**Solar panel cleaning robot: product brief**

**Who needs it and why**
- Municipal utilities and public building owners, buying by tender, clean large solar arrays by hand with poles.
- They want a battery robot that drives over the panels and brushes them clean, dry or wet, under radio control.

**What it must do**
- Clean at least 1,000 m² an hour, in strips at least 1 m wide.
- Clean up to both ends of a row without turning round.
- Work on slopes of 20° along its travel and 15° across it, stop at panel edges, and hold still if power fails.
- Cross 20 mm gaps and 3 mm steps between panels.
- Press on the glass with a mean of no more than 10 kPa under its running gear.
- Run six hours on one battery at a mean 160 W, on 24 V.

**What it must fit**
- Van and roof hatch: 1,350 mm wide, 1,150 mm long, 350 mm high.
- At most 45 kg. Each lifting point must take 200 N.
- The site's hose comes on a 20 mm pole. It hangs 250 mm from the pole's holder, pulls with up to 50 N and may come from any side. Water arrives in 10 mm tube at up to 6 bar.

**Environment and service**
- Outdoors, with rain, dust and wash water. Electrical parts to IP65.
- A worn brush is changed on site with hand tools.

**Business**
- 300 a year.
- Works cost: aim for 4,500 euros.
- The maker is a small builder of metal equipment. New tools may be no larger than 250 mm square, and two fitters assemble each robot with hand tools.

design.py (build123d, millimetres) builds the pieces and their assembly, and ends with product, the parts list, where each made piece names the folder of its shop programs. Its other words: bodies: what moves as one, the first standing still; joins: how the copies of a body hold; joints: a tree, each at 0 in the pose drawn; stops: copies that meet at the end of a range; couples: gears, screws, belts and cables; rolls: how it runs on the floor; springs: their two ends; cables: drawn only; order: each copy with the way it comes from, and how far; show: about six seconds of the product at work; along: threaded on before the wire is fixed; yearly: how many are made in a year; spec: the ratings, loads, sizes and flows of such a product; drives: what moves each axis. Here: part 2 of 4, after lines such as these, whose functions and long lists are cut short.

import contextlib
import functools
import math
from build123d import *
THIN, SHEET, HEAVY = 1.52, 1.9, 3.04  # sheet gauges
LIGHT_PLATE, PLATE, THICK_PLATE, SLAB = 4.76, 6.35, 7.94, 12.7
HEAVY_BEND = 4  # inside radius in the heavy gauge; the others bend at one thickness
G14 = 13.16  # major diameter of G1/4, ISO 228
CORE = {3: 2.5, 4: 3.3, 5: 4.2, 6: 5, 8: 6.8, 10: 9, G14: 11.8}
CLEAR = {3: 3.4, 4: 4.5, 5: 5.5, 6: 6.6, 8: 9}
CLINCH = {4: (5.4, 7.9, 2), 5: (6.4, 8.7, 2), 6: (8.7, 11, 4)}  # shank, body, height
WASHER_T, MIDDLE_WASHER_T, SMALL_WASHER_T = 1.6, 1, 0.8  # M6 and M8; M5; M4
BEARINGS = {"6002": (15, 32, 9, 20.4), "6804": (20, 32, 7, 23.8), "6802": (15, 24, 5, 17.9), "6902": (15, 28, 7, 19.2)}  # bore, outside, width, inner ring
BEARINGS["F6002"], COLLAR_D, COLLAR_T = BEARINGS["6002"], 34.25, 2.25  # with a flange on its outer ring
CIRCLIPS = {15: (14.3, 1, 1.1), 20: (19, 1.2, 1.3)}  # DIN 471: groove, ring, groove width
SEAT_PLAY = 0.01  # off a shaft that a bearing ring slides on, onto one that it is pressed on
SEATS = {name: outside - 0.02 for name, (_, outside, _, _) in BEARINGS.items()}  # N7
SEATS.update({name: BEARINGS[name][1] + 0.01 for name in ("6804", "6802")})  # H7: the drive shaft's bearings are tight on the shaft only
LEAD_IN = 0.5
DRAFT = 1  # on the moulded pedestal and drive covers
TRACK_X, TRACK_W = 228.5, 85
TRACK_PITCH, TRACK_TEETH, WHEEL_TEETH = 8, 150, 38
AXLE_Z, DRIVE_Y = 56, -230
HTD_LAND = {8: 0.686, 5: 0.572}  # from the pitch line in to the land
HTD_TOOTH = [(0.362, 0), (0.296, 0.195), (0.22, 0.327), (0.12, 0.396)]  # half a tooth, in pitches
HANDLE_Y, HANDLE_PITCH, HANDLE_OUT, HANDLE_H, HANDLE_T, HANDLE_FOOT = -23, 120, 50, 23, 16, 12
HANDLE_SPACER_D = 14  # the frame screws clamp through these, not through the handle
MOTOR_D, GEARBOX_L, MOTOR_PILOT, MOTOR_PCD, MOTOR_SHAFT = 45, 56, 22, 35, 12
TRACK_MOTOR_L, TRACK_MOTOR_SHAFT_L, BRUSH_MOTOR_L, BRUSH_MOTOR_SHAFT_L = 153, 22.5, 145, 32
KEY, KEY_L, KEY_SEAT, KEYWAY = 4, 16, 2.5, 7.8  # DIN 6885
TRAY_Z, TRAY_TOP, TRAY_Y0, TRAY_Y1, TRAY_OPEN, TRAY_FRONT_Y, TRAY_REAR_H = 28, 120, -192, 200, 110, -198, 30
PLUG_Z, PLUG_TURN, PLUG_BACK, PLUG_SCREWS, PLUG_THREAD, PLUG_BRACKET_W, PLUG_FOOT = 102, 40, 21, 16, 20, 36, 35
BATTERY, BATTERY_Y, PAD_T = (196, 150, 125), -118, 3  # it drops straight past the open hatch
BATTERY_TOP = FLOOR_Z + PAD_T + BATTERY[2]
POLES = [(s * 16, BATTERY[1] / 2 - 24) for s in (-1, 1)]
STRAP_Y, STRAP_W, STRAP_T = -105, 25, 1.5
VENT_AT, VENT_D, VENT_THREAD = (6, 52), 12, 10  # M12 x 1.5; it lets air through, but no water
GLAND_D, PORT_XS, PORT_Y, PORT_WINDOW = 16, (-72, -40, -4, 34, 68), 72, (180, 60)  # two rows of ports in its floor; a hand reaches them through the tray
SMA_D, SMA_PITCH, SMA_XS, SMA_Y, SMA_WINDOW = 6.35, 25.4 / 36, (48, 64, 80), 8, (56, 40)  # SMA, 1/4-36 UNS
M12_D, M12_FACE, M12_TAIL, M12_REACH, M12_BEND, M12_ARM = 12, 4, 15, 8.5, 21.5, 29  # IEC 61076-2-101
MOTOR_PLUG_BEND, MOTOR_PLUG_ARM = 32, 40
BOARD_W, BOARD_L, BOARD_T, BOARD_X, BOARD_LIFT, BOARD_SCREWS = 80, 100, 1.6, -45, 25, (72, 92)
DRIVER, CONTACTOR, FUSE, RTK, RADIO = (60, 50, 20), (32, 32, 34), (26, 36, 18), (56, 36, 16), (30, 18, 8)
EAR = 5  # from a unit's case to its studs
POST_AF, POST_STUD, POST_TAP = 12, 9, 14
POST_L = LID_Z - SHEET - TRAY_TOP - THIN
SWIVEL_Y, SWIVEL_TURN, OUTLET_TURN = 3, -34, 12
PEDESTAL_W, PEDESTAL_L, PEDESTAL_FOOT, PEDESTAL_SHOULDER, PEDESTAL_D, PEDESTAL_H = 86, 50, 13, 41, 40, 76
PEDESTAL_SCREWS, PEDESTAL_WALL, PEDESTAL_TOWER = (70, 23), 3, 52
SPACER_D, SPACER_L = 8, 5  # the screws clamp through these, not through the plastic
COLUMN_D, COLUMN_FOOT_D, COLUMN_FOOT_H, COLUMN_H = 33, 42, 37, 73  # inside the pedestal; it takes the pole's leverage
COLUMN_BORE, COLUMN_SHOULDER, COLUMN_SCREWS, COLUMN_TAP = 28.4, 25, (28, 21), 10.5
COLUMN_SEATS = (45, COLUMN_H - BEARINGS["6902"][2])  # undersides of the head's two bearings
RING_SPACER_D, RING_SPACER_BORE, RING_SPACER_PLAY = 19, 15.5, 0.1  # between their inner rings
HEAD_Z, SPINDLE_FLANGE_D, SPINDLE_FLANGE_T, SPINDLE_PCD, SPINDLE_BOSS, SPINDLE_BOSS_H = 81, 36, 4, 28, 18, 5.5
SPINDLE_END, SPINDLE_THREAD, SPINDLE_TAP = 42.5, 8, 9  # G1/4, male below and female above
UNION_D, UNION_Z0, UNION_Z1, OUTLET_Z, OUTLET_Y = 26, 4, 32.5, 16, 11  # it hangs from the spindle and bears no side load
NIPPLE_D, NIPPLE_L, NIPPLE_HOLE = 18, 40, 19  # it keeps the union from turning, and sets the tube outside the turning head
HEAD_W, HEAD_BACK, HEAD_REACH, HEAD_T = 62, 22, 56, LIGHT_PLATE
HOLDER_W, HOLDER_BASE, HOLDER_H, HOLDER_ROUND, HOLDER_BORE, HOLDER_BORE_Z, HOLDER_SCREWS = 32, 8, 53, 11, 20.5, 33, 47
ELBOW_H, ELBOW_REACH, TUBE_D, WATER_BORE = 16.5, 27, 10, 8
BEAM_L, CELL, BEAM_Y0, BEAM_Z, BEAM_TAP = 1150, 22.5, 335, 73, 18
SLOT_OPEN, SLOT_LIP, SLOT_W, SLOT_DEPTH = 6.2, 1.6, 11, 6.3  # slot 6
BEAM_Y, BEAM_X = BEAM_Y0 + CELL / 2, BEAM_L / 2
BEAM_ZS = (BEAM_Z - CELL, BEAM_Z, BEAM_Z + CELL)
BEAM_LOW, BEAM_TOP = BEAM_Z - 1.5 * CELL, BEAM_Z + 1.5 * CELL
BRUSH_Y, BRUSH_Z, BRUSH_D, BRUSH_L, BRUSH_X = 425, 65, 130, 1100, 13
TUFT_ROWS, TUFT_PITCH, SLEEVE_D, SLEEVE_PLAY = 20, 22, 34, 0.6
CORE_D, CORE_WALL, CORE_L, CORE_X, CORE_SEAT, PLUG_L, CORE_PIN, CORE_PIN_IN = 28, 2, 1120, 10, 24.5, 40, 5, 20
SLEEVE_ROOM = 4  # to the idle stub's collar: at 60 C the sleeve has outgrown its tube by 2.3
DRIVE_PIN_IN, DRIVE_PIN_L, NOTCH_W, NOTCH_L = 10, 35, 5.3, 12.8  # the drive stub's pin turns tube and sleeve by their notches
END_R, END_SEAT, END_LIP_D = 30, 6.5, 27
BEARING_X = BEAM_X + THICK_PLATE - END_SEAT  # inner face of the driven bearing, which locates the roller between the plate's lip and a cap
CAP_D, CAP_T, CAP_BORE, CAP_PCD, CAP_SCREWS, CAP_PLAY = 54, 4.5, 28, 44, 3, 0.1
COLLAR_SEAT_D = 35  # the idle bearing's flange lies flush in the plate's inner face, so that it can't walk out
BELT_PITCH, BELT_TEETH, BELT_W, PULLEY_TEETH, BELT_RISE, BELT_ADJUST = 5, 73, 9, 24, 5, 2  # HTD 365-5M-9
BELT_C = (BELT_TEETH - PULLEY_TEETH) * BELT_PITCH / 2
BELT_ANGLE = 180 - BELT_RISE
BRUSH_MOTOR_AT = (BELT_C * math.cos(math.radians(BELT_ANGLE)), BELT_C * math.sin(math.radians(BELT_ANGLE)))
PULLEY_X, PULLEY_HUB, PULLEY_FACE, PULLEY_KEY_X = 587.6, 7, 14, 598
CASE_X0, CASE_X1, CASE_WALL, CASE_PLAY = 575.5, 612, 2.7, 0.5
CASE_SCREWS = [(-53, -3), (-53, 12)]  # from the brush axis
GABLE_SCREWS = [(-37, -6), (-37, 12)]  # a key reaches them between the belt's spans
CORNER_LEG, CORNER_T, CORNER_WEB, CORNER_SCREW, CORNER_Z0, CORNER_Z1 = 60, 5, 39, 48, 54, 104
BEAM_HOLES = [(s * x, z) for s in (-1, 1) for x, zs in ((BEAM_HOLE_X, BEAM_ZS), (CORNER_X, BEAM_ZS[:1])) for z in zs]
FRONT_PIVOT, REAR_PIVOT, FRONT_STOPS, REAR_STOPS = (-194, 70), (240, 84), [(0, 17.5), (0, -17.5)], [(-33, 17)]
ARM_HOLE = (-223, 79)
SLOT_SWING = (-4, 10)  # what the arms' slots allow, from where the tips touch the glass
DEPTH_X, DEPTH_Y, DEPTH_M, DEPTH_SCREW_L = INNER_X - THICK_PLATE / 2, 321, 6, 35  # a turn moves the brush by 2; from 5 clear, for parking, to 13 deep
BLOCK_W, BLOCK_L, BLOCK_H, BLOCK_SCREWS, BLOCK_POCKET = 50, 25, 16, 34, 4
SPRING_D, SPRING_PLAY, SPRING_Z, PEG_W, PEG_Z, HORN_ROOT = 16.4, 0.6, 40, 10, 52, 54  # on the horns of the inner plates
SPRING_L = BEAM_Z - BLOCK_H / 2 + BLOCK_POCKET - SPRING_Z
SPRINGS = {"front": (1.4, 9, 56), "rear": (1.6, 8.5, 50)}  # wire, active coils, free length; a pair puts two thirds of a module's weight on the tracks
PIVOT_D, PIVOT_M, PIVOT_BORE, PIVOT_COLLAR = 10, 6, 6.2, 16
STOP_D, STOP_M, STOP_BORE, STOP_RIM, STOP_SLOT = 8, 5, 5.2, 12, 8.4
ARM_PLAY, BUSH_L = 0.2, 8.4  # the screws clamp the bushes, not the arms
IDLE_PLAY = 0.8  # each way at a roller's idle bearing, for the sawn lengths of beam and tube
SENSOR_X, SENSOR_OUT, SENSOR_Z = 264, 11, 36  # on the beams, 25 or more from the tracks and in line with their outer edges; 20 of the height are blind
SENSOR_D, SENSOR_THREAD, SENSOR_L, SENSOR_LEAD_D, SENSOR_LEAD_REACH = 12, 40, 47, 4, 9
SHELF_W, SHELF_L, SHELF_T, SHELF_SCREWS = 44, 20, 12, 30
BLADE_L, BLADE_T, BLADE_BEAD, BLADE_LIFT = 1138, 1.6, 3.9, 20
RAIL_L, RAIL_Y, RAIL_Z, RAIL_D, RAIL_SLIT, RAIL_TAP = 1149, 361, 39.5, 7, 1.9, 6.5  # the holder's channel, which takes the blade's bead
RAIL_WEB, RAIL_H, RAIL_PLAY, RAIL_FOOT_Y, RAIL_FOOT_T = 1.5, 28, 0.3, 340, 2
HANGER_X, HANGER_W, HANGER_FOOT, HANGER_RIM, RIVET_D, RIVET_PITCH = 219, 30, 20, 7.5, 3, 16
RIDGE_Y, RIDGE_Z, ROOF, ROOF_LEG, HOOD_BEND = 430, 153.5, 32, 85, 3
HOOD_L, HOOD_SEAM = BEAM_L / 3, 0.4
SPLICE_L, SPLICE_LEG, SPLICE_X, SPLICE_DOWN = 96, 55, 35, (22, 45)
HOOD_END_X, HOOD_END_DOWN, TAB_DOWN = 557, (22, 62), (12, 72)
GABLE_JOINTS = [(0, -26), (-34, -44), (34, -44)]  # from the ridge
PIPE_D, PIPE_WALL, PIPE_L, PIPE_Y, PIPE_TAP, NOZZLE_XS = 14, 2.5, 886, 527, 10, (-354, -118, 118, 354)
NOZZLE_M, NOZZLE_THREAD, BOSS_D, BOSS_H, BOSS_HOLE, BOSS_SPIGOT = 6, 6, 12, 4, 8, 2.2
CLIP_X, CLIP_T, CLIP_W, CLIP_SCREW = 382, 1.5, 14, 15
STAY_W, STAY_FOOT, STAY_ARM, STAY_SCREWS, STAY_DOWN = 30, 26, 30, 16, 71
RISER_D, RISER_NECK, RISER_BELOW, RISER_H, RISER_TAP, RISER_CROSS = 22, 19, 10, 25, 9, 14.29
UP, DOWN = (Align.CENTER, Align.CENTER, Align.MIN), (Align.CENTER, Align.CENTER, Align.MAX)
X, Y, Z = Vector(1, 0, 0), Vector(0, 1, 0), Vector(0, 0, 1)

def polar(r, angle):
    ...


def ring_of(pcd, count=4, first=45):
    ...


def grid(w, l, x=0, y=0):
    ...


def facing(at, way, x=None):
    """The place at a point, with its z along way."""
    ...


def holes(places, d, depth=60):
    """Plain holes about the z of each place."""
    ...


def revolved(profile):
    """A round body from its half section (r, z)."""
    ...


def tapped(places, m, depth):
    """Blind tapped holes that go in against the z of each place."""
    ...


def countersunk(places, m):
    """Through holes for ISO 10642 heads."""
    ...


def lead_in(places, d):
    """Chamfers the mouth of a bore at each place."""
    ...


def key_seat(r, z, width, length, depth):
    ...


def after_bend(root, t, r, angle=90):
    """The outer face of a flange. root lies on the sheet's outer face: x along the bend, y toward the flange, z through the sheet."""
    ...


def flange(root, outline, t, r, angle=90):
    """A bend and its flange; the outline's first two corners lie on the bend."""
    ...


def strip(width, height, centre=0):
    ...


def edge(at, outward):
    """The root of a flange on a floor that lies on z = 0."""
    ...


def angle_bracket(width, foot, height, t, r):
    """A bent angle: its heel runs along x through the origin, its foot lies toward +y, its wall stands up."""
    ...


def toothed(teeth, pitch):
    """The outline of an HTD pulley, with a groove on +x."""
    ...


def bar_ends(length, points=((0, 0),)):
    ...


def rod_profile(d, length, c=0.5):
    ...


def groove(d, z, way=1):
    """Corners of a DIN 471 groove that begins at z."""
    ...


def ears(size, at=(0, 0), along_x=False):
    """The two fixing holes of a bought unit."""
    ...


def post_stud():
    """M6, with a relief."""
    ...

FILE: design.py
def make_lid_post():
    with BuildPart() as post:
        with BuildSketch():
            RegularPolygon(POST_AF / 2, 6, major_radius=False)
        extrude(amount=POST_L)
        add(revolved(post_stud()))
        tapped([(0, 0, POST_L)], 6, POST_TAP)
    return post.part


# ======== Water swivel
COLUMN_HOLES = [tuple(Vector(p).rotate(Axis.Z, OUTLET_TURN))[:2] for p in grid(*COLUMN_SCREWS)]
NIPPLE_WAY = Y.rotate(Axis.Z, OUTLET_TURN)
NIPPLE_MOUTH = NIPPLE_WAY * (PEDESTAL_L / 2 / NIPPLE_WAY.Y) + OUTLET_Z * Z


def make_pedestal_plate():
    with BuildPart() as plate:
        with BuildSketch():
            RectangleRounded(PEDESTAL_W, PEDESTAL_L, PEDESTAL_WALL)
        extrude(amount=HEAVY)
        holes(grid(*PEDESTAL_SCREWS), CLEAR[4])
        countersunk([facing((x, y, 0), -Z) for x, y in COLUMN_HOLES], 4)  # for the column
    return plate.part


def pedestal_hollow():
    with BuildPart() as hollow:
        with BuildSketch(Plane.XY.offset(HEAVY)):
            RectangleRounded(PEDESTAL_TOWER - 2 * PEDESTAL_WALL, PEDESTAL_L - 2 * PEDESTAL_WALL, 2)
        extrude(amount=PEDESTAL_SHOULDER - PEDESTAL_WALL - HEAVY, taper=DRAFT)
        fillet(hollow.edges().group_by(Axis.Z)[-1], 1)
    return hollow.part


def pedestal_moulding():
    w, top, wall = PEDESTAL_W / 2, PEDESTAL_TOWER / 2 - PEDESTAL_WALL, PEDESTAL_WALL
    with BuildPart() as pedestal:
        with BuildSketch(Plane.XY.offset(HEAVY)):
            RectangleRounded(PEDESTAL_W, PEDESTAL_L, wall)
        extrude(amount=PEDESTAL_SHOULDER - HEAVY, taper=DRAFT)
        with BuildSketch(Plane.XZ) as gable:
            Polygon((-w, 0), (w, 0), (w, PEDESTAL_FOOT), (top, PEDESTAL_SHOULDER), (-top, PEDESTAL_SHOULDER), (-w, PEDESTAL_FOOT), align=None)
            fillet(gable.vertices().group_by(Axis.Y)[-1], 4)
        extrude(amount=PEDESTAL_L, both=True, mode=Mode.INTERSECT)
        fillet(pedestal.edges().filter_by(lambda e: e.center().Z > PEDESTAL_FOOT + wall and abs(e.center().Y) > PEDESTAL_L / 2 - wall), 1.2)
        with BuildSketch(Plane.XY.offset(PEDESTAL_SHOULDER)):
            Circle(PEDESTAL_D / 2 + 0.3)
        extrude(amount=PEDESTAL_H - PEDESTAL_SHOULDER, taper=DRAFT / 2)
        with BuildPart(mode=Mode.SUBTRACT) as pockets:  # for the screws, between three gussets
            with BuildSketch(Plane.XY.offset(HEAVY + wall)):
                with Locations(*grid(PEDESTAL_TOWER + w - 1, PEDESTAL_SCREWS[1] - 0.5)):
                    RectangleRounded(w, PEDESTAL_SCREWS[1] - wall - 0.5, 2)
            extrude(amount=PEDESTAL_SHOULDER - HEAVY - wall, taper=-DRAFT / 2)
            fillet(pockets.edges().group_by(Axis.Z)[0], 1)
        with Locations(*grid(*PEDESTAL_SCREWS)), Locations((0, 0, HEAVY)):
            Cylinder(SPACER_D / 2 + 2, SPACER_L, align=UP)
            Cone(SPACER_D / 2 + 0.1, SPACER_D / 2 + 0.2, SPACER_L, align=UP, mode=Mode.SUBTRACT)
        add(pedestal_hollow(), mode=Mode.SUBTRACT)
        with BuildSketch(Plane.XY.offset(PEDESTAL_SHOULDER - wall)):
            Circle(COLUMN_D / 2 + 0.2)
        extrude(amount=PEDESTAL_H, taper=-DRAFT / 2, mode=Mode.SUBTRACT)
    return pedestal.part


def make_pedestal():
    with BuildPart() as pedestal:
        add(pedestal_moulding())
        holes([facing(NIPPLE_MOUTH, NIPPLE_WAY, Z)], NIPPLE_HOLE, 4 * PEDESTAL_WALL)
    return pedestal.part


def column_profile():
    """From the top: the outside; the bore to the shoulder. From the foot: the bore to the shoulder."""
    r, foot, seat, bore, shoulder = COLUMN_D / 2, COLUMN_FOOT_D / 2, SEATS["6902"] / 2, COLUMN_BORE / 2, COLUMN_SHOULDER / 2
    (low, high), width = COLUMN_SEATS, BEARINGS["6902"][2]
    return ([(r - LEAD_IN, COLUMN_H), (r, COLUMN_H - LEAD_IN), (r, COLUMN_FOOT_H), (foot - LEAD_IN, COLUMN_FOOT_H), (foot, COLUMN_FOOT_H - LEAD_IN), (foot, HEAVY)],
            [(seat + LEAD_IN, COLUMN_H), (seat, COLUMN_H - LEAD_IN), (seat, high), (shoulder, high)],
            [(bore + LEAD_IN, HEAVY), (bore, HEAVY + LEAD_IN), (bore, low - 1), (seat, low), (seat, low + width), (shoulder, low + width)])


def make_swivel_column():
    """Two 6902 bearings sit in its top; the union hangs in its foot, with the outlet toward +y."""
    outside, upper, lower = column_profile()
    with BuildPart() as column:
        add(revolved([*outside, *lower, *upper[::-1]]))
        holes([facing((0, COLUMN_FOOT_D / 2, OUTLET_Z), Y)], NIPPLE_HOLE, COLUMN_FOOT_D)
        tapped([facing((x, y, HEAVY), -Z) for x, y in grid(*COLUMN_SCREWS)], 4, COLUMN_TAP)
    return column.part


def ring_spacer_profile():
    r, length = RING_SPACER_D / 2, COLUMN_SEATS[1] - COLUMN_SEATS[0] - BEARINGS["6902"][2] - RING_SPACER_PLAY
    return [(0, 0), (r, 0), (r, length - 0.3), (r - 0.3, length), (0, length)]


def make_swivel_spacer():
    return bush(ring_spacer_profile(), RING_SPACER_BORE)


SPINDLE_TOP = HEAD_Z + SPINDLE_BOSS_H


def spindle_profile():
    """From the thread's tip: relief, journal with its circlip groove, shoulder, flange, boss."""
    d, _, _, inner = BEARINGS["6902"]
    r, tip, relief, under = (d - SEAT_PLAY) / 2, SPINDLE_END - SPINDLE_THREAD, SPINDLE_END - 2, HEAD_Z - SPINDLE_FLANGE_T
    root, shoulder, flange_r, boss = G14 / 2 - 1, inner / 2 - 0.3, SPINDLE_FLANGE_D / 2, SPINDLE_BOSS / 2
    return [(0, tip), (root, tip), (G14 / 2, tip + 1), (G14 / 2, relief), (root, relief), (root, SPINDLE_END), (r - 0.3, SPINDLE_END), (r, SPINDLE_END + 0.3),
            *groove(d, COLUMN_SEATS[0], -1), (r, COLUMN_H), (shoulder, COLUMN_H), (shoulder, under), (flange_r, under), (flange_r, HEAD_Z),
            (boss, HEAD_Z), (boss, SPINDLE_TOP - LEAD_IN), (boss - LEAD_IN, SPINDLE_TOP), (0, SPINDLE_TOP)]


def make_swivel_spindle():
    with BuildPart() as spindle:
        add(revolved(spindle_profile()))
        tapped([(0, 0, SPINDLE_TOP)], G14, SPINDLE_TAP)
        holes([(0, 0, SPINDLE_TOP)], WATER_BORE, 2 * SPINDLE_TOP)
        holes([(x, y, HEAD_Z) for x, y in ring_of(SPINDLE_PCD)], 3)
    return spindle.part


HOLDER_Y = SLAB / 2 - HEAD_REACH
HOLDER_CORNER = Vector(HOLDER_W / 2 - HOLDER_ROUND, HOLDER_H - HOLDER_ROUND - HOLDER_BORE_Z)  # from the bore to the centre of a shoulder
HOLDER_SET = facing((0, HOLDER_BORE_Z, SLAB / 2), HOLDER_CORNER.normalized(), Z) * Pos(0, 0, HOLDER_CORNER.length + HOLDER_ROUND)  # the set screw's mouth


def make_swivel_plate():
    with BuildPart() as plate:
        with BuildSketch():
            with Locations((0, (HEAD_BACK - HEAD_REACH) / 2)):
                RectangleRounded(HEAD_W, HEAD_BACK + HEAD_REACH, 3)
            with Locations((0, HOLDER_Y)):
                Rectangle(HOLDER_W + 0.6, SLAB + 0.6, mode=Mode.SUBTRACT)
        extrude(amount=HEAD_T)
        holes([(0, 0)], SPINDLE_BOSS + 0.3)
        holes([(s * HOLDER_SCREWS / 2, HOLDER_Y) for s in (-1, 1)], CLEAR[5])
        countersunk([(x, y, HEAD_T) for x, y in ring_of(SPINDLE_PCD)], 3)
    return plate.part


def make_hose_holder():
    """Takes a 20 mm hose pole; its foot lies on y = 0."""
    with BuildPart() as holder:
        with BuildSketch() as face:
            Rectangle(HEAD_W, HOLDER_BASE, align=(Align.CENTER, Align.MIN))
            Rectangle(HOLDER_W, HOLDER_H, align=(Align.CENTER, Align.MIN))
            fillet(face.vertices().group_by(Axis.Y)[-1], HOLDER_ROUND)
            with Locations((0, HOLDER_BORE_Z)):
                Circle(HOLDER_BORE / 2, mode=Mode.SUBTRACT)
        extrude(amount=SLAB)
        holes([facing((s * HOLDER_SCREWS / 2, 0, SLAB / 2), Y) for s in (-1, 1)], CLEAR[5], 3 * HOLDER_BASE)
        holes([HOLDER_SET], 5, HOLDER_W)
    return holder.part


# ======== Brush modules
def slot_outline(play=0.0):
    """Half of a slot 6, as (across, depth)."""
    return [(SLOT_OPEN / 2 - play, 0), (SLOT_OPEN / 2 - play, SLOT_LIP + play), (SLOT_W / 2 - play, SLOT_LIP + play), (SLOT_W / 2 - play, SLOT_DEPTH - 2.4), (SLOT_W / 2 - 2.4 - play, SLOT_DEPTH - play)]


@functools.cache
def beam_section():
    half = [(SLOT_OPEN / 2 + 1.4, -1), (SLOT_OPEN / 2 + 1.4, 0.4), (SLOT_OPEN / 2, 0.4), *slot_outline()[1:]]
    slot = [(CELL / 2 - depth, across) for across, depth in half]
    slot += [(x, -y) for x, y in slot[::-1]]
    void = [(CELL / 2 - 1.8, 3.9), (6.4, 3.9), (3.2, 6.3)]
    void += [(-x, y) for x, y in void[::-1]]
    with BuildSketch() as section:
        RectangleRounded(CELL, 3 * CELL, 1.5)
        for y, turns in ((-CELL, (0, 180, 270)), (0, (0, 180)), (CELL, (0, 90, 180))):
            with Locations(*[Location((0, y), turn) for turn in turns]):
                Polygon(*slot, align=None, mode=Mode.SUBTRACT)
        with GridLocations(1, CELL, 1, 3):
            Circle(CORE[6] / 2, mode=Mode.SUBTRACT)
        with GridLocations(1, CELL, 1, 2):
            Polygon(*void, *[(-x, -y) for x, y in void], align=None, mode=Mode.SUBTRACT)
    return section.sketch


def make_beam():
    with BuildPart() as beam:
        extrude(Plane.YZ * beam_section(), amount=BEAM_X, both=True)
        holes(bar_ends(BEAM_L, [(0, z - BEAM_Z) for z in BEAM_ZS]), 6, 2 * BEAM_TAP)
        holes([facing((x, 0, z - BEAM_Z), Y) for x, z in BEAM_HOLES], 6)
    return beam.part


def make_depth_block():
    """Its back lies on y = 0, against the beam. The depth screw runs through it, inside the spring."""
    screw_y = DEPTH_Y - BEAM_Y0
    with BuildPart() as block:
        Box(BLOCK_W, BLOCK_L, BLOCK_H, align=(Align.CENTER, Align.MAX, Align.CENTER))
        holes([(0, screw_y)], DEPTH_M)
        holes([(0, screw_y, -BLOCK_H / 2)], SPRING_D + SPRING_PLAY, 2 * BLOCK_POCKET)
        holes([facing((s * BLOCK_SCREWS / 2, 0, 0), Y) for s in (-1, 1)], CLEAR[5])
    return block.part


def make_sensor_bracket():
    """Its back lies on y = 0, against the beam."""
    with BuildPart() as bracket:
        Box(SHELF_W, SHELF_L, SHELF_T, align=(Align.CENTER, Align.MAX, Align.CENTER))
        holes([(0, -SENSOR_OUT)], SENSOR_D + 0.2)
        holes([facing((s * SHELF_SCREWS / 2, 0, 0), Y) for s in (-1, 1)], CLEAR[5])
    return bracket.part


def spring(end):
    with BuildPart() as coil:
        Cylinder(SPRING_D / 2, SPRING_L, align=UP)
        Cylinder(SPRING_D / 2 - SPRINGS[end][0], SPRING_L, align=UP, mode=Mode.SUBTRACT)
    return coil.part


def make_front_spring():
    return spring("front")


def make_rear_spring():
    return spring("rear")


def corner_section():
    leg, t, web = CORNER_LEG, CORNER_T, CORNER_WEB
    with BuildSketch() as section:
        Polygon((0, 0), (leg, 0), (leg, t), (web, t), (t, web), (t, leg), (0, leg), align=None)
        with BuildSketch(mode=Mode.SUBTRACT) as void:
            Polygon((t, t), (web - 6, t), (t, web - 6), align=None)
            fillet(void.vertices(), 2)
    return section.sketch


def corner_screws():
    """Places on the inner faces of a corner bracket: on the leg along x, then on the leg along y."""
    rows = [z - CORNER_Z0 for z in BEAM_ZS[1:]]
    return [facing((CORNER_SCREW, CORNER_T, z), Y) for z in rows], [facing((CORNER_T, CORNER_SCREW, z), X) for z in rows]


def make_corner_bracket():
    with BuildPart() as bracket:
        extrude(corner_section(), amount=CORNER_Z1 - CORNER_Z0)
        holes(sum(corner_screws(), []), CLEAR[5], 3 * CORNER_T)
    return bracket.part


def stop_slot(a, b, way):
    """Start, middle and end of the slot for a stop bush at (a, b) from the pivot."""
    r = math.hypot(a, b)
    play = math.degrees((STOP_SLOT - STOP_D - 0.04) / 2 / r)
    return [polar(r, math.degrees(math.atan2(b, a)) - way * lift) for lift in (SLOT_SWING[0] + play, sum(SLOT_SWING) / 2, SLOT_SWING[1] - play)]


def arm(outline, pivot, stops, way, spare=()):
    """A module's arm about its pivot. The stop bushes run in its slots; way is the side of the beam."""
    y0, z0 = pivot
    with BuildPart() as plate:
        with BuildSketch() as face:
            Polygon(*[(y - y0, z - z0) for y, z in outline], align=None)
            fillet(face.vertices().filter_by(lambda v: abs(v.X + y0) < BEAM_Y0 - 1), 5)
            Circle(PIVOT_D / 2, mode=Mode.SUBTRACT)
            for a, b in stops:
                SlotArc(Edge.make_three_point_arc(*stop_slot(a, b, way)), STOP_SLOT, mode=Mode.SUBTRACT)
            with Locations(*[(way * (BEAM_Y0 - CORNER_SCREW) - y0, z - z0) for z in BEAM_ZS[1:]], *[(y - y0, z - z0) for y, z in spare]):
                Circle(CLEAR[5] / 2, mode=Mode.SUBTRACT)
        extrude(amount=PLATE)
    return plate.part


def make_front_arm():
    return arm([(-BEAM_Y0, 40), (-178, 40), (-178, 98), (-206, 98), (-222, BEAM_TOP), (-BEAM_Y0, BEAM_TOP)], FRONT_PIVOT, FRONT_STOPS, -1, [ARM_HOLE])


def make_rear_arm():
    return arm([(196, 86), (234, 72), (262, CORNER_Z0), (BEAM_Y0, CORNER_Z0), (BEAM_Y0, BEAM_TOP), (196, 121)], REAR_PIVOT, REAR_STOPS, 1)


def pivot_bush_profile():
    """From the side plate outward; the collar keeps the arm off the plate."""
    r, collar = (PIVOT_D - 0.06) / 2, WASHER_T - ARM_PLAY
    return [(0, 0), (PIVOT_COLLAR / 2, 0), (PIVOT_COLLAR / 2, collar), (r, collar), (r, BUSH_L - 0.3), (r - 0.3, BUSH_L), (0, BUSH_L)]


def stop_bush_profile():
    """From its rim, which covers the slot, in to the side plate."""
    r, end = STOP_D / 2, WASHER_T + BUSH_L
    return [(0, 0), (STOP_RIM / 2, 0), (STOP_RIM / 2, WASHER_T), (r, WASHER_T), (r, end - 0.15), (r - 0.15, end), (0, end)]


def bush(profile, bore):
    with BuildPart() as sleeve:
        add(revolved(profile))
        holes([(0, 0)], bore)
    return sleeve.part


def make_pivot_bush():
    return bush(pivot_bush_profile(), PIVOT_BORE)


def make_stop_bush():
    return bush(stop_bush_profile(), STOP_BORE)


def end_plate_holes(seat, bore, step, depth):
    """What both end plates have, about the brush axis; the bearing goes in at seat."""
    holes([(BEAM_Y - BRUSH_Y, z - BRUSH_Z) for z in BEAM_ZS], CLEAR[6])
    holes(GABLE_SCREWS, CLEAR[5])
    with Locations(seat):
        CounterBoreHole(bore / 2, step / 2, depth)


def make_idle_plate():
    back, top, low = BEAM_Y0 - BRUSH_Y, BEAM_TOP - BRUSH_Z, BEAM_LOW - BRUSH_Z
    with BuildPart() as plate:
        with BuildSketch():
            with BuildLine():
                nose = CenterArc((0, 0), END_R, -92, 172)
                Polyline(nose @ 1, (back + CELL, top), (back, top), (back, low), nose @ 0)
            make_face()
        extrude(amount=THICK_PLATE)
        end_plate_holes(inside := facing((0, 0, 0), -Z), SEATS["F6002"], COLLAR_SEAT_D, COLLAR_T)
        lead_in([inside * Pos(0, 0, -COLLAR_T)], SEATS["F6002"])
    return plate.part


def case_outline(r):
    with BuildSketch() as outline:
        with Locations(polar(BELT_C / 2, BELT_ANGLE)):
            SlotCenterToCenter(BELT_C, 2 * r, rotation=BELT_ANGLE)
    return outline.sketch


CAP_HOLES, CAP_RECESS = ring_of(CAP_PCD, CAP_SCREWS, 0), BEARINGS["6002"][2] - END_SEAT + CAP_PLAY

def make_drive_plate():
    with BuildPart() as plate:
        extrude(case_outline(END_R), amount=THICK_PLATE)
        end_plate_holes(outside := facing((0, 0, 0), -Z), END_LIP_D, SEATS["6002"], END_SEAT)
        lead_in([outside], SEATS["6002"])
        holes(CAP_HOLES, 4)
        holes(CASE_SCREWS, CLEAR[4])
        with BuildSketch():  # the motor slides to tension the belt
            with Locations(Location(BRUSH_MOTOR_AT, BELT_ANGLE)):
                SlotCenterToCenter(BELT_ADJUST, MOTOR_PILOT + 0.2)
                with Locations(*ring_of(MOTOR_PCD)):
                    SlotCenterToCenter(BELT_ADJUST, CLEAR[4])
        extrude(amount=THICK_PLATE, mode=Mode.SUBTRACT)
    return plate.part


def cap_bore():
    """From the face that lies on the drive plate; the recess centres the cap on the bearing."""
    r = BEARINGS["6002"][1] / 2 + 0.1
    return [(r + LEAD_IN, 0), (r, LEAD_IN), (r, CAP_RECESS), (CAP_BORE / 2, CAP_RECESS), (CAP_BORE / 2, CAP_T)]


def make_bearing_cap():
    with BuildPart() as cap:
        add(revolved([*cap_bore(), (CAP_D / 2, CAP_T), (CAP_D / 2, 0)]))
        holes(CAP_HOLES, CLEAR[4])
    return cap.part


CASE_DEPTH, CASE_BOSS = CASE_X1 - CASE_X0, CASE_X1 - BEAM_X - THICK_PLATE


def case_hollow():
    """The room in a drive cover, with two bosses for M4 inserts."""
    with BuildPart() as hollow:
        extrude(Pos(0, 0, CASE_DEPTH) * case_outline(END_R + CASE_PLAY), amount=CASE_WALL - CASE_DEPTH, taper=DRAFT)
        fillet(hollow.edges().group_by(Axis.Z)[0], 1)
        with Locations(*CASE_SCREWS):
            add(revolved([(0, 0), (5.5, 0), (5.5, CASE_WALL), (4.8, CASE_WALL + 0.7), (4.5, CASE_BOSS), (2.5, CASE_BOSS), (2.5, CASE_BOSS - 9), (2.2, CASE_WALL), (0, CASE_WALL)]), mode=Mode.SUBTRACT)
    return hollow.part


def make_drive_cover():
    """The outer face lies on z = 0."""
    with BuildPart() as cover:
        extrude(Pos(0, 0, CASE_DEPTH) * case_outline(END_R + CASE_PLAY + CASE_WALL), amount=-CASE_DEPTH, taper=DRAFT)
        fillet(cover.edges().group_by(Axis.Z)[0], 1)
        extrude(case_outline(END_R), amount=0.4, taper=30, mode=Mode.SUBTRACT)
        add(case_hollow(), mode=Mode.SUBTRACT)
    return cover.part


def drive_notches():
    """Across the driven end of a roller's tube or sleeve."""
    with BuildSketch() as notch:
        SlotOverall(2 * NOTCH_L, NOTCH_W, rotation=90)
    extrude(Plane.XZ.shift_origin((0, 0, CORE_L / 2)) * notch.sketch, amount=SLEEVE_D, both=True, mode=Mode.SUBTRACT)


def make_brush_tube():
    with BuildPart() as tube:
        Cylinder(CORE_D / 2, CORE_L)
        Cylinder(CORE_D / 2 - CORE_WALL, CORE_L, mode=Mode.SUBTRACT)
        holes([(0, 0, s * CORE_L / 2) for s in (-1, 1)], CORE_SEAT, 2 * (PLUG_L + 3))
        holes([facing((0, 0, CORE_PIN_IN - CORE_L / 2), Y)], CORE_PIN)
        drive_notches()
    return tube.part


def stub_profile(driven):
    """From the plug in the tube outward; z = 0 is the tube's end. The idle stub's collar keeps the sleeve on the drive pin."""
    end = CORE_L / 2 - CORE_X if driven else CORE_L / 2 + CORE_X
    plug, collar, shoulder, d, _, width = (CORE_SEAT - 0.06) / 2, (CORE_D if driven else SLEEVE_D) / 2 - 0.5, 9.5, *BEARINGS["6002"][:3]
    seat, play, rim = (BEARING_X - end, 0, 10) if driven else (BEAM_X - end, IDLE_PLAY, 2)
    r, step, neck, pulley = (d - SEAT_PLAY) / 2, seat + PULLEY_X - BEARING_X + play, 11, (MOTOR_SHAFT - SEAT_PLAY) / 2
    start = [(0, -PLUG_L), (plug - 1, -PLUG_L), (plug, 1 - PLUG_L), (plug, 0), (collar, 0), (collar, rim)]
    journal = [(shoulder, seat - play), (r, seat - play), *groove(d, seat + width + play), (r, step - 0.3), (r - 0.3, step)]
    if not driven:
        return [*start, (shoulder, rim), *journal, (0, step)]
    tip = step + PULLEY_HUB + PULLEY_FACE - 1
    return [*start, (neck, rim), (neck, seat - 4), (shoulder, seat - 2.5), *journal, (pulley, step), (pulley, tip - 0.5), (pulley - 0.5, tip), (0, tip)]


STUB_KEY_Z = PULLEY_KEY_X - CORE_L / 2 + CORE_X


def make_idle_stub():
    with BuildPart() as stub:
        add(revolved(stub_profile(False)))
        holes([facing((0, 0, -CORE_PIN_IN), Y)], CORE_PIN)
    return stub.part


def make_drive_stub():
    with BuildPart() as stub:
        add(revolved(stub_profile(True)))
        holes([facing((0, 0, -DRIVE_PIN_IN), Y)], CORE_PIN)
        add(key_seat(MOTOR_SHAFT / 2, STUB_KEY_Z, KEY, KEY_L, KEY_SEAT), mode=Mode.SUBTRACT)
    return stub.part


def squeegee_section():
    """About the bead; the lip hangs down."""
    with BuildSketch() as section:
        Circle(BLADE_BEAD / 2)
        Rectangle(BLADE_T, RAIL_Z - BLADE_LIFT, align=(Align.CENTER, Align.MAX))
    return section.sketch


def make_squeegee():
    with BuildPart() as blade:
        extrude(Plane.YZ * squeegee_section(), amount=BLADE_L / 2, both=True)
    return blade.part


def rail_section():
    """About the channel: a web on the beam's brush side, and a foot under the beam."""
    back, under = BEAM_Y0 + CELL + RAIL_PLAY - RAIL_Y, BEAM_LOW - RAIL_Z
    with BuildSketch() as section:
        Circle(RAIL_D / 2)
        with Locations((back, 0)):
            Rectangle(RAIL_WEB, RAIL_H, align=(Align.MIN, Align.MIN))
        with Locations((0, under)):
            Rectangle(RAIL_Y - RAIL_FOOT_Y, RAIL_FOOT_T, align=(Align.MAX, Align.MAX))
        Circle(CORE[5] / 2, mode=Mode.SUBTRACT)
        Rectangle(RAIL_SLIT, RAIL_D, align=(Align.CENTER, Align.MAX), mode=Mode.SUBTRACT)
    return section.sketch


RIVET_XS = [s * HANGER_X + k * RIVET_PITCH / 2 for s in (-1, 1) for k in (-1, 1)]  # their upper heads lie in the beam's bottom slot
HANGER_Y, HANGER_Z = BEAM_Y0 - SHEET, BEAM_LOW - RAIL_FOOT_T - SHEET  # of the heel


def make_squeegee_holder():
    """A set screw shuts each end of the channel; with one taken out, the blade slides out under the end plate."""
    with BuildPart() as holder:
        extrude(Plane.YZ * rail_section(), amount=RAIL_L / 2, both=True)
        holes(bar_ends(RAIL_L), 5, 2 * RAIL_TAP)
        holes([(x, BEAM_Y - RAIL_Y) for x in RIVET_XS], RIVET_D + 0.1)
    return holder.part


def make_squeegee_hanger():
    """Its wall slides on the beam's inner face; the slot's upper end stops the lip on the glass."""
    screw, run = BEAM_ZS[0] - HANGER_Z, BLADE_LIFT - (CLEAR[5] - 5) / 2
    with BuildPart() as hanger:
        add(angle_bracket(HANGER_W, HANGER_FOOT, screw + BLADE_LIFT + HANGER_RIM, SHEET, SHEET))
        with BuildSketch(Plane.XZ):
            with Locations((0, screw + run / 2)):
                SlotCenterToCenter(run, CLEAR[5], rotation=90)
        extrude(amount=-SHEET, mode=Mode.SUBTRACT)
        holes([(s * RIVET_PITCH / 2, BEAM_Y - HANGER_Y) for s in (-1, 1)], RIVET_D + 0.1)
    return hanger.part


# ======== Hood and spray pipe, about the ridge
def on_roof(x, down, depth=0):
    """A place on the hood's outer face, so far down the rear slope (the front one if negative)."""
    return Rot(-math.copysign(ROOF, down), 0, 0) * Pos(x, down, -depth)


def roof(x0, x1, leg, t, r, depth=0):
    """A sheet bent over the ridge, depth under the hood's outer face."""
    start = depth * math.tan(math.radians(ROOF)) + (r + t) * math.tan(math.radians(ROOF))
    root = Plane(on_roof(0, -start, depth) * Rot(0, 180, 0))
    with BuildPart() as sheet:
        with BuildSketch(root):
            with Locations((-(x0 + x1) / 2, 0)):
                Rectangle(x1 - x0, leg - start, align=(Align.CENTER, Align.MAX))
        extrude(amount=t)
        add(flange(root, strip(x1 - x0, leg - start, -(x0 + x1) / 2), t, r, 2 * ROOF))
    return sheet.part


def roof_screws(xs, downs):
    return [on_roof(x, s * down) for x in xs for s in (-1, 1) for down in downs]


def make_hood_middle():
    with BuildPart() as hood:
        add(roof(HOOD_SEAM - HOOD_L / 2, HOOD_L / 2 - HOOD_SEAM, ROOF_LEG, THIN, HOOD_BEND))
        holes(roof_screws([s * (HOOD_L / 2 - SPLICE_X) for s in (-1, 1)], SPLICE_DOWN), CLEAR[5], 10)
    return hood.part


def make_hood_right():
    with BuildPart() as hood:
        add(roof(-HOOD_L / 2, HOOD_L / 2, ROOF_LEG, THIN, HOOD_BEND))
        holes(roof_screws([SPLICE_X - HOOD_L / 2], SPLICE_DOWN) + roof_screws([HOOD_END_X - HOOD_L], HOOD_END_DOWN), CLEAR[5], 10)
        holes([on_roof(CLIP_X - HOOD_L + s * STAY_SCREWS / 2, STAY_DOWN) for s in (-1, 1)], CLINCH[4][0], 10)
    return hood.part


def make_hood_left():
    with BuildPart() as hood:
        add(make_hood_right())
        mirror(about=Plane.YZ, mode=Mode.REPLACE)
    return hood.part


def make_hood_splice():
    with BuildPart() as splice:
        add(roof(-SPLICE_L / 2, SPLICE_L / 2, SPLICE_LEG, HEAVY, HEAVY_BEND, THIN))
        holes(roof_screws([-SPLICE_X, SPLICE_X], SPLICE_DOWN), CLINCH[5][0], 14)
    return splice.part


def under_roof(down, depth):
    at = on_roof(0, down, depth).position
    return at.Y, at.Z


def make_hood_bracket():
    """Its web lies against the gable, its two tabs under the hood."""
    bend, tab = HEAVY + HEAVY_BEND, BEAM_X - HEAVY - HOOD_END_X
    near, far = [under_roof(down, THIN + bend) for down in TAB_DOWN]
    half = [near, far, under_roof(TAB_DOWN[1], THIN + bend + 11)]
    with BuildPart() as bracket:
        with BuildSketch():
            Polygon(*half, *[(-y, z) for y, z in half[::-1]], align=None)
        extrude(amount=HEAVY)
        holes(GABLE_JOINTS, CLINCH[5][0])
        for s in (-1, 1):
            root = edge(under_roof(s * sum(TAB_DOWN) / 2, THIN + bend), polar(1, 90 - s * ROOF))
            add(flange(root, strip(TAB_DOWN[1] - TAB_DOWN[0], tab - bend + 9), HEAVY, HEAVY_BEND))
            holes([facing((*under_roof(s * down, THIN), tab), root.y_dir, Z) for down in HOOD_END_DOWN], CLINCH[5][0], 3 * HEAVY)
    return bracket.part


def make_hood_gable():
    screws = [(BRUSH_Y + y - RIDGE_Y, BRUSH_Z + z - RIDGE_Z) for y, z in GABLE_SCREWS]
    (y, z), top, eave = screws[0], under_roof(4, THIN + 0.4), under_roof(ROOF_LEG - 2, THIN + 0.4)
    with BuildPart() as gable:
        with BuildSketch() as face:
            Polygon(top, eave, (40, -69), (y + 15, -69), (y + 15, z - 10), (y - 9, z - 10), (y - 9, -58), (-eave[0], -58), (-eave[0], eave[1]), (-top[0], top[1]), align=None)
            fillet(face.vertices().filter_by(lambda v: v.Y < -10), 2)
        extrude(amount=HEAVY)
        holes(screws, CLINCH[5][0])
        holes(GABLE_JOINTS, CLEAR[5])
    return gable.part


STAY_ROOT = Plane(on_roof(0, ROOF_LEG))
STAY_TOP = after_bend(STAY_ROOT, HEAVY, HEAVY_BEND, ROOF).origin.Z + HEAVY
PIPE_Z = RIDGE_Z + STAY_TOP + CLIP_T + PIPE_D / 2


def make_pipe_stay():
    with BuildPart() as stay:
        with BuildSketch(STAY_ROOT):
            Rectangle(STAY_W, STAY_FOOT, align=(Align.CENTER, Align.MAX))
        extrude(amount=HEAVY)
        add(flange(STAY_ROOT, strip(STAY_W, STAY_ARM), HEAVY, HEAVY_BEND, ROOF))
        holes([on_roof(s * STAY_SCREWS / 2, STAY_DOWN) for s in (-1, 1)], CLEAR[4], 10)
        holes([(0, PIPE_Y - RIDGE_Y - CLIP_SCREW, STAY_TOP)], CLINCH[5][0], 10)
    return stay.part


def make_spray_pipe():
    with BuildPart() as pipe:
        Cylinder(PIPE_D / 2, PIPE_L, rotation=(0, 90, 0))
        holes([facing((0, 0, 0), X)], PIPE_D - 2 * PIPE_WALL, PIPE_L)
        holes(bar_ends(PIPE_L), 10, 2 * PIPE_TAP)  # M10 x 1 for the plugs
        holes([(x, 0, -PIPE_D / 2) for x in NOZZLE_XS], BOSS_HOLE, PIPE_D)
        holes([(0, 0, PIPE_D / 2)], WATER_BORE - 1, PIPE_D)
    return pipe.part


def nozzle_boss_profile():
    """From the nozzle's seat to the spigot in the pipe's wall."""
    r, end = (BOSS_HOLE - 0.1) / 2, BOSS_H + BOSS_SPIGOT
    return [(0, 0), (BOSS_D / 2, 0), (BOSS_D / 2, BOSS_H), (r, BOSS_H), (r, end - 0.2), (r - 0.2, end), (0, end)]


def make_nozzle_boss():  # TIG welded under the pipe
    return bush(nozzle_boss_profile(), NOZZLE_M)


def riser_profile():
    r, neck = RISER_D / 2, RISER_NECK / 2
    return [(0, -RISER_BELOW), (r - 1, -RISER_BELOW), (r, 1 - RISER_BELOW), (r, 9), (neck, 11), (neck, RISER_H - 0.5), (neck - 0.5, RISER_H), (0, RISER_H)]


def make_pipe_riser():  # TIG welded round the pipe; G1/4 port
    with BuildPart() as riser:
        add(revolved(riser_profile()))
        tapped([(0, 0, RISER_H)], G14, RISER_TAP)
        Cylinder(WATER_BORE / 2, RISER_H, align=UP, mode=Mode.SUBTRACT)
        holes([facing((0, 0, 0), X)], RISER_CROSS)
    return riser.part


# ======== Standard parts
CAP_HEADS = {3: (5.5, 2.5), 4: (7, 3), 5: (8.5, 4), 6: (10, 5), 8: (13, 6)}  # head, key
BUTTON_HEADS = {4: (7.6, 2.2, 2.5), 5: (9.5, 2.75, 3)}
STANDOFF_TAP = 8
CIRCLIP_LUGS = {15: (3.6, 2.2, 1.7, 3.4, 3.3), 20: (4, 2.6, 2, 4, 3.6)}  # lug, band, plier hole, lug's width, gap


def hexagon(af, z0, z1, mode=Mode.ADD):
    with BuildSketch() as flats:
        RegularPolygon(af / 2, 6, major_radius=False)
    extrude(Pos(0, 0, z0) * flats.sketch, amount=z1 - z0, mode=mode)


def screw(m, length, head, key, depth):
    """A shank under a head of the given half section, with a hexagon socket."""
    with BuildPart() as body:
        add(revolved([(0, -length), (0.38 * m, -length), (m / 2, 0.12 * m - length), *head]))
        hexagon(key, head[-1][1] - depth, head[-1][1], Mode.SUBTRACT)
    return body.part


def cap_screw(m, length):
    d, key = CAP_HEADS[m]
    return screw(m, length, [(m / 2, 0), (d / 2, 0), (d / 2, 0.9 * m), (d / 2 - 0.08 * m, m), (0, m)], key, 0.55 * m)


def button_screw(m, length):
    d, k, key = BUTTON_HEADS[m]
    return screw(m, length, [(m / 2, 0), (d / 2, 0), (d / 2, 0.15 * k), (0.42 * d, 0.6 * k), (0.22 * d, k), (0, k)], key, 0.6 * k)


def countersunk_screw(m, length):
    return screw(m, length, [(m / 2, -0.62 * m), (1.12 * m, 0), (0, 0)], {3: 2, 4: 2.5}[m], 0.44 * m)


def set_screw(m, length):
    return screw(m, length, [(m / 2, 0), (0, 0)], m / 2, 0.4 * length)


def hexagon_bolt(m, length, af, k):
    with BuildPart() as bolt:
        add(revolved([(0, -length), (0.42 * m, -length), (m / 2, 0.08 * m - length), (m / 2, 0), (0, 0)]))
        hexagon(af, 0, k)
    return bolt.part


def make_thumb_screw():
    """DIN 464, M5 x 8."""
    r, low, top = 10, 7.5, 11.5
    with BuildPart() as body:
        add(revolved([(0, -8), (2, -8), (2.5, -7.5), (2.5, 0), (5, 0), (5, low), (r - 0.5, low), (r, low + 0.5), (r, top - 0.5), (r - 0.5, top), (0, top)]))
        with Locations((0, 0, low)), PolarLocations(r, 57):
            Box(0.6, 0.6, top - low, rotation=(0, 0, 45), align=UP, mode=Mode.SUBTRACT)
    return body.part


def rivet(d, grip):
    head = [(d / 2, 0), (0.875 * d, 0), (0.75 * d, 0.3 * d), (0.4 * d, 0.53 * d), (0, 0.6 * d)]
    return revolved([*head[::-1], *[(r, -grip - z) for r, z in head]])


def nut(m, af, height, collar=0):
    with BuildPart() as body:
        hexagon(af, 0, height)
        Cylinder(0.47 * af, height + collar, align=UP)
        holes([(0, 0)], m)
    return body.part


def ring(bore, d, z1, z0=0):
    return revolved([(bore / 2, z0), (d / 2, z0), (d / 2, z1), (bore / 2, z1)])


def clinch_nut(m):
    shank, d, height = CLINCH[m]
    return revolved([(m / 2, -0.9), (shank / 2, -0.9), (shank / 2, 0), (d / 2, 0), (d / 2, height), (m / 2, height)])


def inner_ring(name):
    bore, _, width, d = BEARINGS[name]
    return ring(bore, d, width)


def outer_ring(name):
    _, outside, width, d = BEARINGS[name]
    r, seal, race = outside / 2, d / 2 + 0.05, outside / 2 - 0.16 * (outside - BEARINGS[name][0])
    foot = [(COLLAR_D / 2, 0), (COLLAR_D / 2, COLLAR_T), (r, COLLAR_T)] if name == "F6002" else [(r, 0)]
    return revolved([(seal, 0.3), (race, 0.3), (race, 0), *foot, (r, width), (race, width), (race, width - 0.3), (seal, width - 0.3)])


def circlip(d):
    (root, t, _), (lug, band, eye, wide, gap) = CIRCLIPS[d], CIRCLIP_LUGS[d]
    inner, across = root / 2, gap / 2 + wide / 2
    with BuildPart() as clip:
        with BuildSketch() as flat:
            with Locations((0, 0.2 * band)):
                Circle(inner + 0.8 * band)
            with Locations((-across, -0.6 * inner), (across, -0.6 * inner)):
                Rectangle(wide, inner + lug, align=(Align.CENTER, Align.MAX))
            Circle(inner + lug, mode=Mode.INTERSECT)
            Circle(inner, mode=Mode.SUBTRACT)
            Rectangle(gap, inner + 2 * lug, align=(Align.CENTER, Align.MAX), mode=Mode.SUBTRACT)
            fillet(flat.vertices(), 0.15 * band)
            with Locations(*[(s * across, -math.sqrt((inner + lug - eye) ** 2 - across**2)) for s in (-1, 1)]):
                Circle(eye / 2, mode=Mode.SUBTRACT)
        extrude(amount=t)
    return clip.part


def parallel_key(width, length):
    with BuildPart() as key:
        with BuildSketch():
            SlotOverall(length - 0.1, width)
        extrude(amount=width)
    return key.part


def make_hammer_nut():
    with BuildPart() as body:
        with BuildSketch(Plane.YZ):
            Polygon((-5, 0), (-5, -2.1), (-4, -3.1), (4, -3.1), (5, -2.1), (5, 0), align=None)
        extrude(amount=2.9, both=True)
        Box(5.8, 5.8, 1.3, align=UP)
        holes([(0, 0)], 5)
    return body.part


def make_standoff():
    af = 5.5
    with BuildPart() as post:
        Cylinder(0.59 * af, BOARD_LIFT, align=UP)
        chamfer(post.edges().filter_by(GeomType.CIRCLE), 0.08 * af)
        with BuildSketch():
            RegularPolygon(af / 2, 6, major_radius=False, rotation=30)
        extrude(amount=BOARD_LIFT, mode=Mode.INTERSECT)
        holes([(0, 0, 0), (0, 0, BOARD_LIFT)], 3, 2 * STANDOFF_TAP)
    return post.part


def spacer(d, bore, length):
    with BuildPart() as sleeve:
        add(revolved(rod_profile(d, length, 0.2)))
        holes([(0, 0)], bore)
        chamfer(sleeve.edges().filter_by(GeomType.CIRCLE).sort_by(SortBy.RADIUS)[:2], 0.15)
    return sleeve.part


def make_gland():
    with BuildPart() as gland:
        add(revolved([(0, -8), (GLAND_D / 2, -8), (GLAND_D / 2, 5.5), (10.6, 7), (10.6, 19), (7.6, 25), (0, 25)]))
        hexagon(19, 0, 3.5)
        holes([(0, 0)], 8.6)
    return gland.part


def make_vent():
    with BuildPart() as vent:
        add(revolved([(0, -VENT_THREAD), (VENT_D / 2, -VENT_THREAD), (VENT_D / 2, 0), (8, 0), (8, 6), (7, 7), (0, 7)]))
        hexagon(17, 0, 3)
        holes([(0, 0, -VENT_THREAD)], 6, 2 * (VENT_THREAD + 3))  # up to the membrane
    return vent.part


# ======== Bought units
def toothed_belt(pitch, teeth, pulley_teeth, width, back_r):
    """Round two equal pulleys, the first at the origin and the second on +x."""
    r, run = pulley_teeth * pitch / (2 * math.pi), (teeth - pulley_teeth) * pitch / 2

    def point(s, depth):
        half, s = divmod(s, run + math.pi * r)
        x, y = (s, r - depth) if s < run else (run + (r - depth) * math.sin((s - run) / r), (r - depth) * math.cos((s - run) / r))
        return (run - x, -y) if half else (x, y)

    tooth = [(-u, d) for u, d in HTD_TOOTH] + HTD_TOOTH[::-1]
    inside = Wire.make_polygon([point((k + 0.5 + u) * pitch, HTD_LAND[pitch] + d * pitch) for k in range(teeth) for u, d in tooth])
    with BuildSketch() as back:
        with Locations((run / 2, 0)):
            SlotCenterToCenter(run, 2 * back_r)
    with BuildPart() as belt:
        extrude(Pos(0, 0, -width / 2) * Face(back.sketch.face().outer_wire(), [inside]), amount=width, dir=Z)
    return belt.part


def make_track():
    return toothed_belt(TRACK_PITCH, TRACK_TEETH, WHEEL_TEETH, TRACK_W, AXLE_Z)


def make_brush_belt():
    return toothed_belt(BELT_PITCH, BELT_TEETH, PULLEY_TEETH, BELT_W, PULLEY_TEETH * BELT_PITCH / (2 * math.pi) + 1.2)


def make_brush_pulley():
    with BuildPart() as pulley:
        extrude(Pos(0, 0, PULLEY_HUB) * toothed(PULLEY_TEETH, BELT_PITCH), amount=PULLEY_FACE)
        Cylinder(13, PULLEY_HUB, align=UP)
        with Locations((0, 0, PULLEY_HUB), (0, 0, PULLEY_HUB + PULLEY_FACE - 1.5)):
            Cylinder(21, 1.5, align=UP)
        holes([(0, 0)], MOTOR_SHAFT)
        Box(KEYWAY, KEY, 30, align=(Align.MIN, Align.CENTER, Align.MIN), mode=Mode.SUBTRACT)
        holes([facing((0, 10, PULLEY_HUB / 2), Y)], 4, 20)
    return pulley.part


MOTOR_RING = 7


def gearmotor(length, side_lead):
    """The face lies on z = 0; the lead leaves at the far end, to the side (+y) or straight back."""
    r = MOTOR_D / 2
    with BuildPart() as case:
        add(revolved([(0, 2), (MOTOR_PILOT / 2 - LEAD_IN, 2), (MOTOR_PILOT / 2, 2 - LEAD_IN), (MOTOR_PILOT / 2, 0), (r - 1, 0), (r - 1, -MOTOR_RING), (r, -MOTOR_RING), (r, MOTOR_RING - GEARBOX_L), (r - 1, MOTOR_RING - GEARBOX_L),
                      (r - 1, -GEARBOX_L), (r, -GEARBOX_L), (r, 24 - length), (r - 0.6, 23 - length), (r, 22 - length), (r, 3 - length), (r - 3, -length), (0, -length)]))
        with Locations(facing((0, r - 2, 12 - length), Y) if side_lead else facing((0, 10, -length), -Z)):
            Cylinder(6.5, 13 if side_lead else 9, align=UP)
        holes([(0, 0)], MOTOR_SHAFT + 0.1, 40)
        holes(ring_of(MOTOR_PCD, first=0 if side_lead else 45), 4, 20)
    return case.part


def gearmotor_shaft(length, key_z):
    with BuildPart() as shaft:
        add(revolved([(0, -18), (MOTOR_SHAFT / 2 - SEAT_PLAY, -18), (MOTOR_SHAFT / 2 - SEAT_PLAY, length - 0.5), (MOTOR_SHAFT / 2 - 0.5, length), (0, length)]))
        add(key_seat(MOTOR_SHAFT / 2, key_z, KEY, KEY_L, KEY_SEAT), mode=Mode.SUBTRACT)
    return shaft.part


TRACK_KEY_Z, BRUSH_KEY_Z = TRACK_MOTOR_SHAFT_L - 1 - KEY_L / 2, PULLEY_KEY_X - BEAM_X


def make_handle():
    """Its feet lie on z = 0, its length along x."""
    with BuildPart() as handle:
        with BuildSketch(Plane.XZ):
            with BuildSketch(Plane.XY, mode=Mode.PRIVATE) as loop:
                RectangleRounded(HANDLE_PITCH + 22, 2 * HANDLE_OUT, 30)
                RectangleRounded(HANDLE_PITCH - 22, 2 * (HANDLE_OUT - HANDLE_T), 14, mode=Mode.SUBTRACT)
                Rectangle(2 * HANDLE_PITCH, HANDLE_OUT, align=(Align.CENTER, Align.MIN), mode=Mode.INTERSECT)
            add(loop.sketch)
        extrude(amount=HANDLE_H / 2, both=True)
        fillet(handle.edges().filter_by(lambda e: e.center().Z > 1 and abs(e.center().Y) > 1), 7)
        with Locations(*[(s * HANDLE_PITCH / 2, 0, HANDLE_OUT) for s in (-1, 1)]):
            CounterBoreHole(HANDLE_SPACER_D / 2 + 0.1, 8.3, HANDLE_OUT - HANDLE_FOOT)
    return handle.part


def make_brush_sleeve():
    with BuildPart() as sleeve:
        add(ring(CORE_D + SLEEVE_PLAY, SLEEVE_D, CORE_L / 2, SLEEVE_ROOM - CORE_L / 2))
        drive_notches()
    return sleeve.part


def make_bristles():
    """Staggered rows of tufts that fan out from the sleeve, along z."""
    root, tip, count = SLEEVE_D / 2, BRUSH_D / 2 - 0.2, round(BRUSH_L / TUFT_PITCH)
    with BuildPart() as fan:
        with BuildSketch(Plane.XY.offset(-BRUSH_L / 2)):
            with BuildLine():
                inner, outer = CenterArc((0, 0), root, -5, 10), CenterArc((0, 0), tip, 0.35 - 180 / TUFT_ROWS, 360 / TUFT_ROWS - 0.7)
                Line(inner @ 0, outer @ 0)
                Line(inner @ 1, outer @ 1)
            make_face()
        extrude(amount=BRUSH_L)
    rows = []
    for shift in (0, TUFT_PITCH / 2):
        middles = [k * TUFT_PITCH + shift - BRUSH_L / 2 for k in range(count + 1)]
        comb = [p for z in middles for p in ((root + 0.8, z - 4), (tip + 1, z - TUFT_PITCH / 2 + 0.15), (tip + 1, z + TUFT_PITCH / 2 - 0.15), (root + 0.8, z + 4))]
        with BuildPart() as row:
            with BuildSketch(Plane.XZ):
                Polygon(*comb, (1, comb[-1][1]), (1, comb[0][1]), align=None)
            extrude(amount=tip, both=True)
            add(fan.part, mode=Mode.INTERSECT)
        rows.append(row.part)
    with BuildPart() as bristles:
        add([ring(SLEEVE_D, SLEEVE_D + 1, s * BRUSH_L / 2, s * (BRUSH_L / 2 - 2)) for s in (-1, 1)] + [Rot(0, 0, 360 * k / TUFT_ROWS) * rows[k % 2] for k in range(TUFT_ROWS)])
    return bristles.part


def make_battery():
    with BuildPart() as pack:
        Box(*BATTERY, align=UP)
        fillet(pack.edges(), 4)
        holes([(x, y, BATTERY[2]) for x, y in POLES], 14, 16)
        with BuildSketch(Plane.XZ.offset(10)):  # its carrying loop
            with Locations((0, BATTERY[2])):
                RectangleRounded(120, 44, 14)
                RectangleRounded(114, 38, 11, mode=Mode.SUBTRACT)
        extrude(amount=22)
    return pack.part


def make_battery_plug():
    with BuildPart() as plug:
        Box(20, 26, 16, align=UP)
        fillet(plug.edges().filter_by(Axis.Z), 4)
        Cylinder(7, 7.5, align=DOWN)
    return plug.part


def make_battery_strap():
    """Round the battery and under the tray's floor."""
    with BuildPart() as strap:
        with BuildSketch(Plane.XZ):
            with Locations((0, (BATTERY_TOP - TRAY_Z) / 2)):
                RectangleRounded(BATTERY[0] + 1 + 2 * STRAP_T, BATTERY_TOP - TRAY_Z + 2 * STRAP_T, 0.5 + STRAP_T)
                RectangleRounded(BATTERY[0] + 1, BATTERY_TOP - TRAY_Z, 0.5, mode=Mode.SUBTRACT)
        extrude(amount=STRAP_W / 2, both=True)
    return strap.part


def eared_case(size, along_x, studs=()):
    with BuildPart() as case:
        Box(*size, align=UP)
        fillet(case.edges().filter_by(Axis.Z), 2)
        with BuildSketch():
            SlotCenterToCenter(size[not along_x] + 2 * EAR, 8, rotation=0 if along_x else 90)
        extrude(amount=2)
        holes(ears(size, along_x=along_x), CLEAR[3])
        for x, y in studs:
            with Locations((x, y, size[2])):
                Cylinder(3, 3, align=UP)
    return case.part


def make_radio_receiver():
    with BuildPart() as case:
        Box(*RADIO, align=UP)
        fillet(case.edges().filter_by(Axis.Z), 2)
    return case.part


def make_edge_sensor():
    return revolved([(0, 0), (SENSOR_D / 2, 0), (SENSOR_D / 2, SENSOR_THREAD), (4.5, SENSOR_THREAD), (4.5, SENSOR_L - 4), (3, SENSOR_L), (0, SENSOR_L)])


def make_signal_socket():
    r, floor = GLAND_D / 2, M12_FACE - M12_REACH - 0.5
    return revolved([(0, -M12_TAIL), (r, -M12_TAIL), (r, 0), (10, 0), (10, M12_FACE), (M12_D / 2, M12_FACE), (M12_D / 2, floor), (0, floor)])


def angled_plug(ring_profile, d, bend, arm):
    """On its socket's axis; the lead leaves along +x."""
    with BuildPart() as plug:
        add(revolved([*ring_profile, (d / 2, ring_profile[-1][1]), (d / 2, bend + d / 2 - 1), (d / 2 - 2, bend + d / 2 + 1), (0, bend + d / 2 + 1)]))
        with Locations(facing((0, 0, bend), X)):
            add(revolved([(0, 0), (d / 2 - 1, 0), (d / 2 - 1, arm - 4), (d / 2 - 4, arm), (0, arm)]))
    return plug.part


def make_signal_plug():
    tip = M12_FACE - M12_REACH
    return angled_plug([(0, tip), (M12_D / 2, tip), (M12_D / 2, M12_FACE), (10, M12_FACE), (10, M12_FACE + 5.5)], 18, M12_BEND, M12_ARM)


def make_motor_socket():
    r = PLUG_THREAD / 2
    return revolved([(0, -11), (r, -11), (r, 0), (13, 0), (13, 3), (r, 3), (r, 14), (0, 14)])


def make_motor_plug():
    r = PLUG_THREAD / 2
    return angled_plug([(0, 14), (r, 14), (r, 4), (13, 4), (14, 5), (14, 21)], 20, MOTOR_PLUG_BEND, MOTOR_PLUG_ARM)


SMA_TAIL, SMA_PLUG_L = 9, 26


def make_coax_socket():
    r = SMA_D / 2
    with BuildPart() as jack:
        add(revolved([(0, -SMA_TAIL), (r, -SMA_TAIL), (r, 9), (0, 9)]))
        hexagon(9.5, 0, 2)
    return jack.part


def make_coax_plug():
    with BuildPart() as plug:
        add(revolved([(0, 9), (3, 9), (3, 18), (2.2, SMA_PLUG_L), (0, SMA_PLUG_L)]))
        hexagon(8, 4, 12)
        holes([(0, 0)], SMA_D, 18)
    return plug.part


def make_module_socket():
    r = PLUG_THREAD / 2
    return revolved([(0, -22), (6, -22), (8.5, -16), (8.5, -11), (r, -11), (r, 0), (13, 0), (13, 3), (r, 3), (r, 14), (0, 14)])


def make_module_plug():
    r = PLUG_THREAD / 2
    with BuildPart() as plug:
        add(revolved([(0, 14), (r, 14), (r, 4), (13, 4), (14, 5), (14, 21), (12, 22), (12, 28), (13, 29), (13, 38), (10, 43), (10, 52), (6, 57), (0, 57)]))
        with Locations((0, 0, 13)), PolarLocations(14.4, 10):
            Cylinder(1.5, 20, mode=Mode.SUBTRACT)
    return plug.part
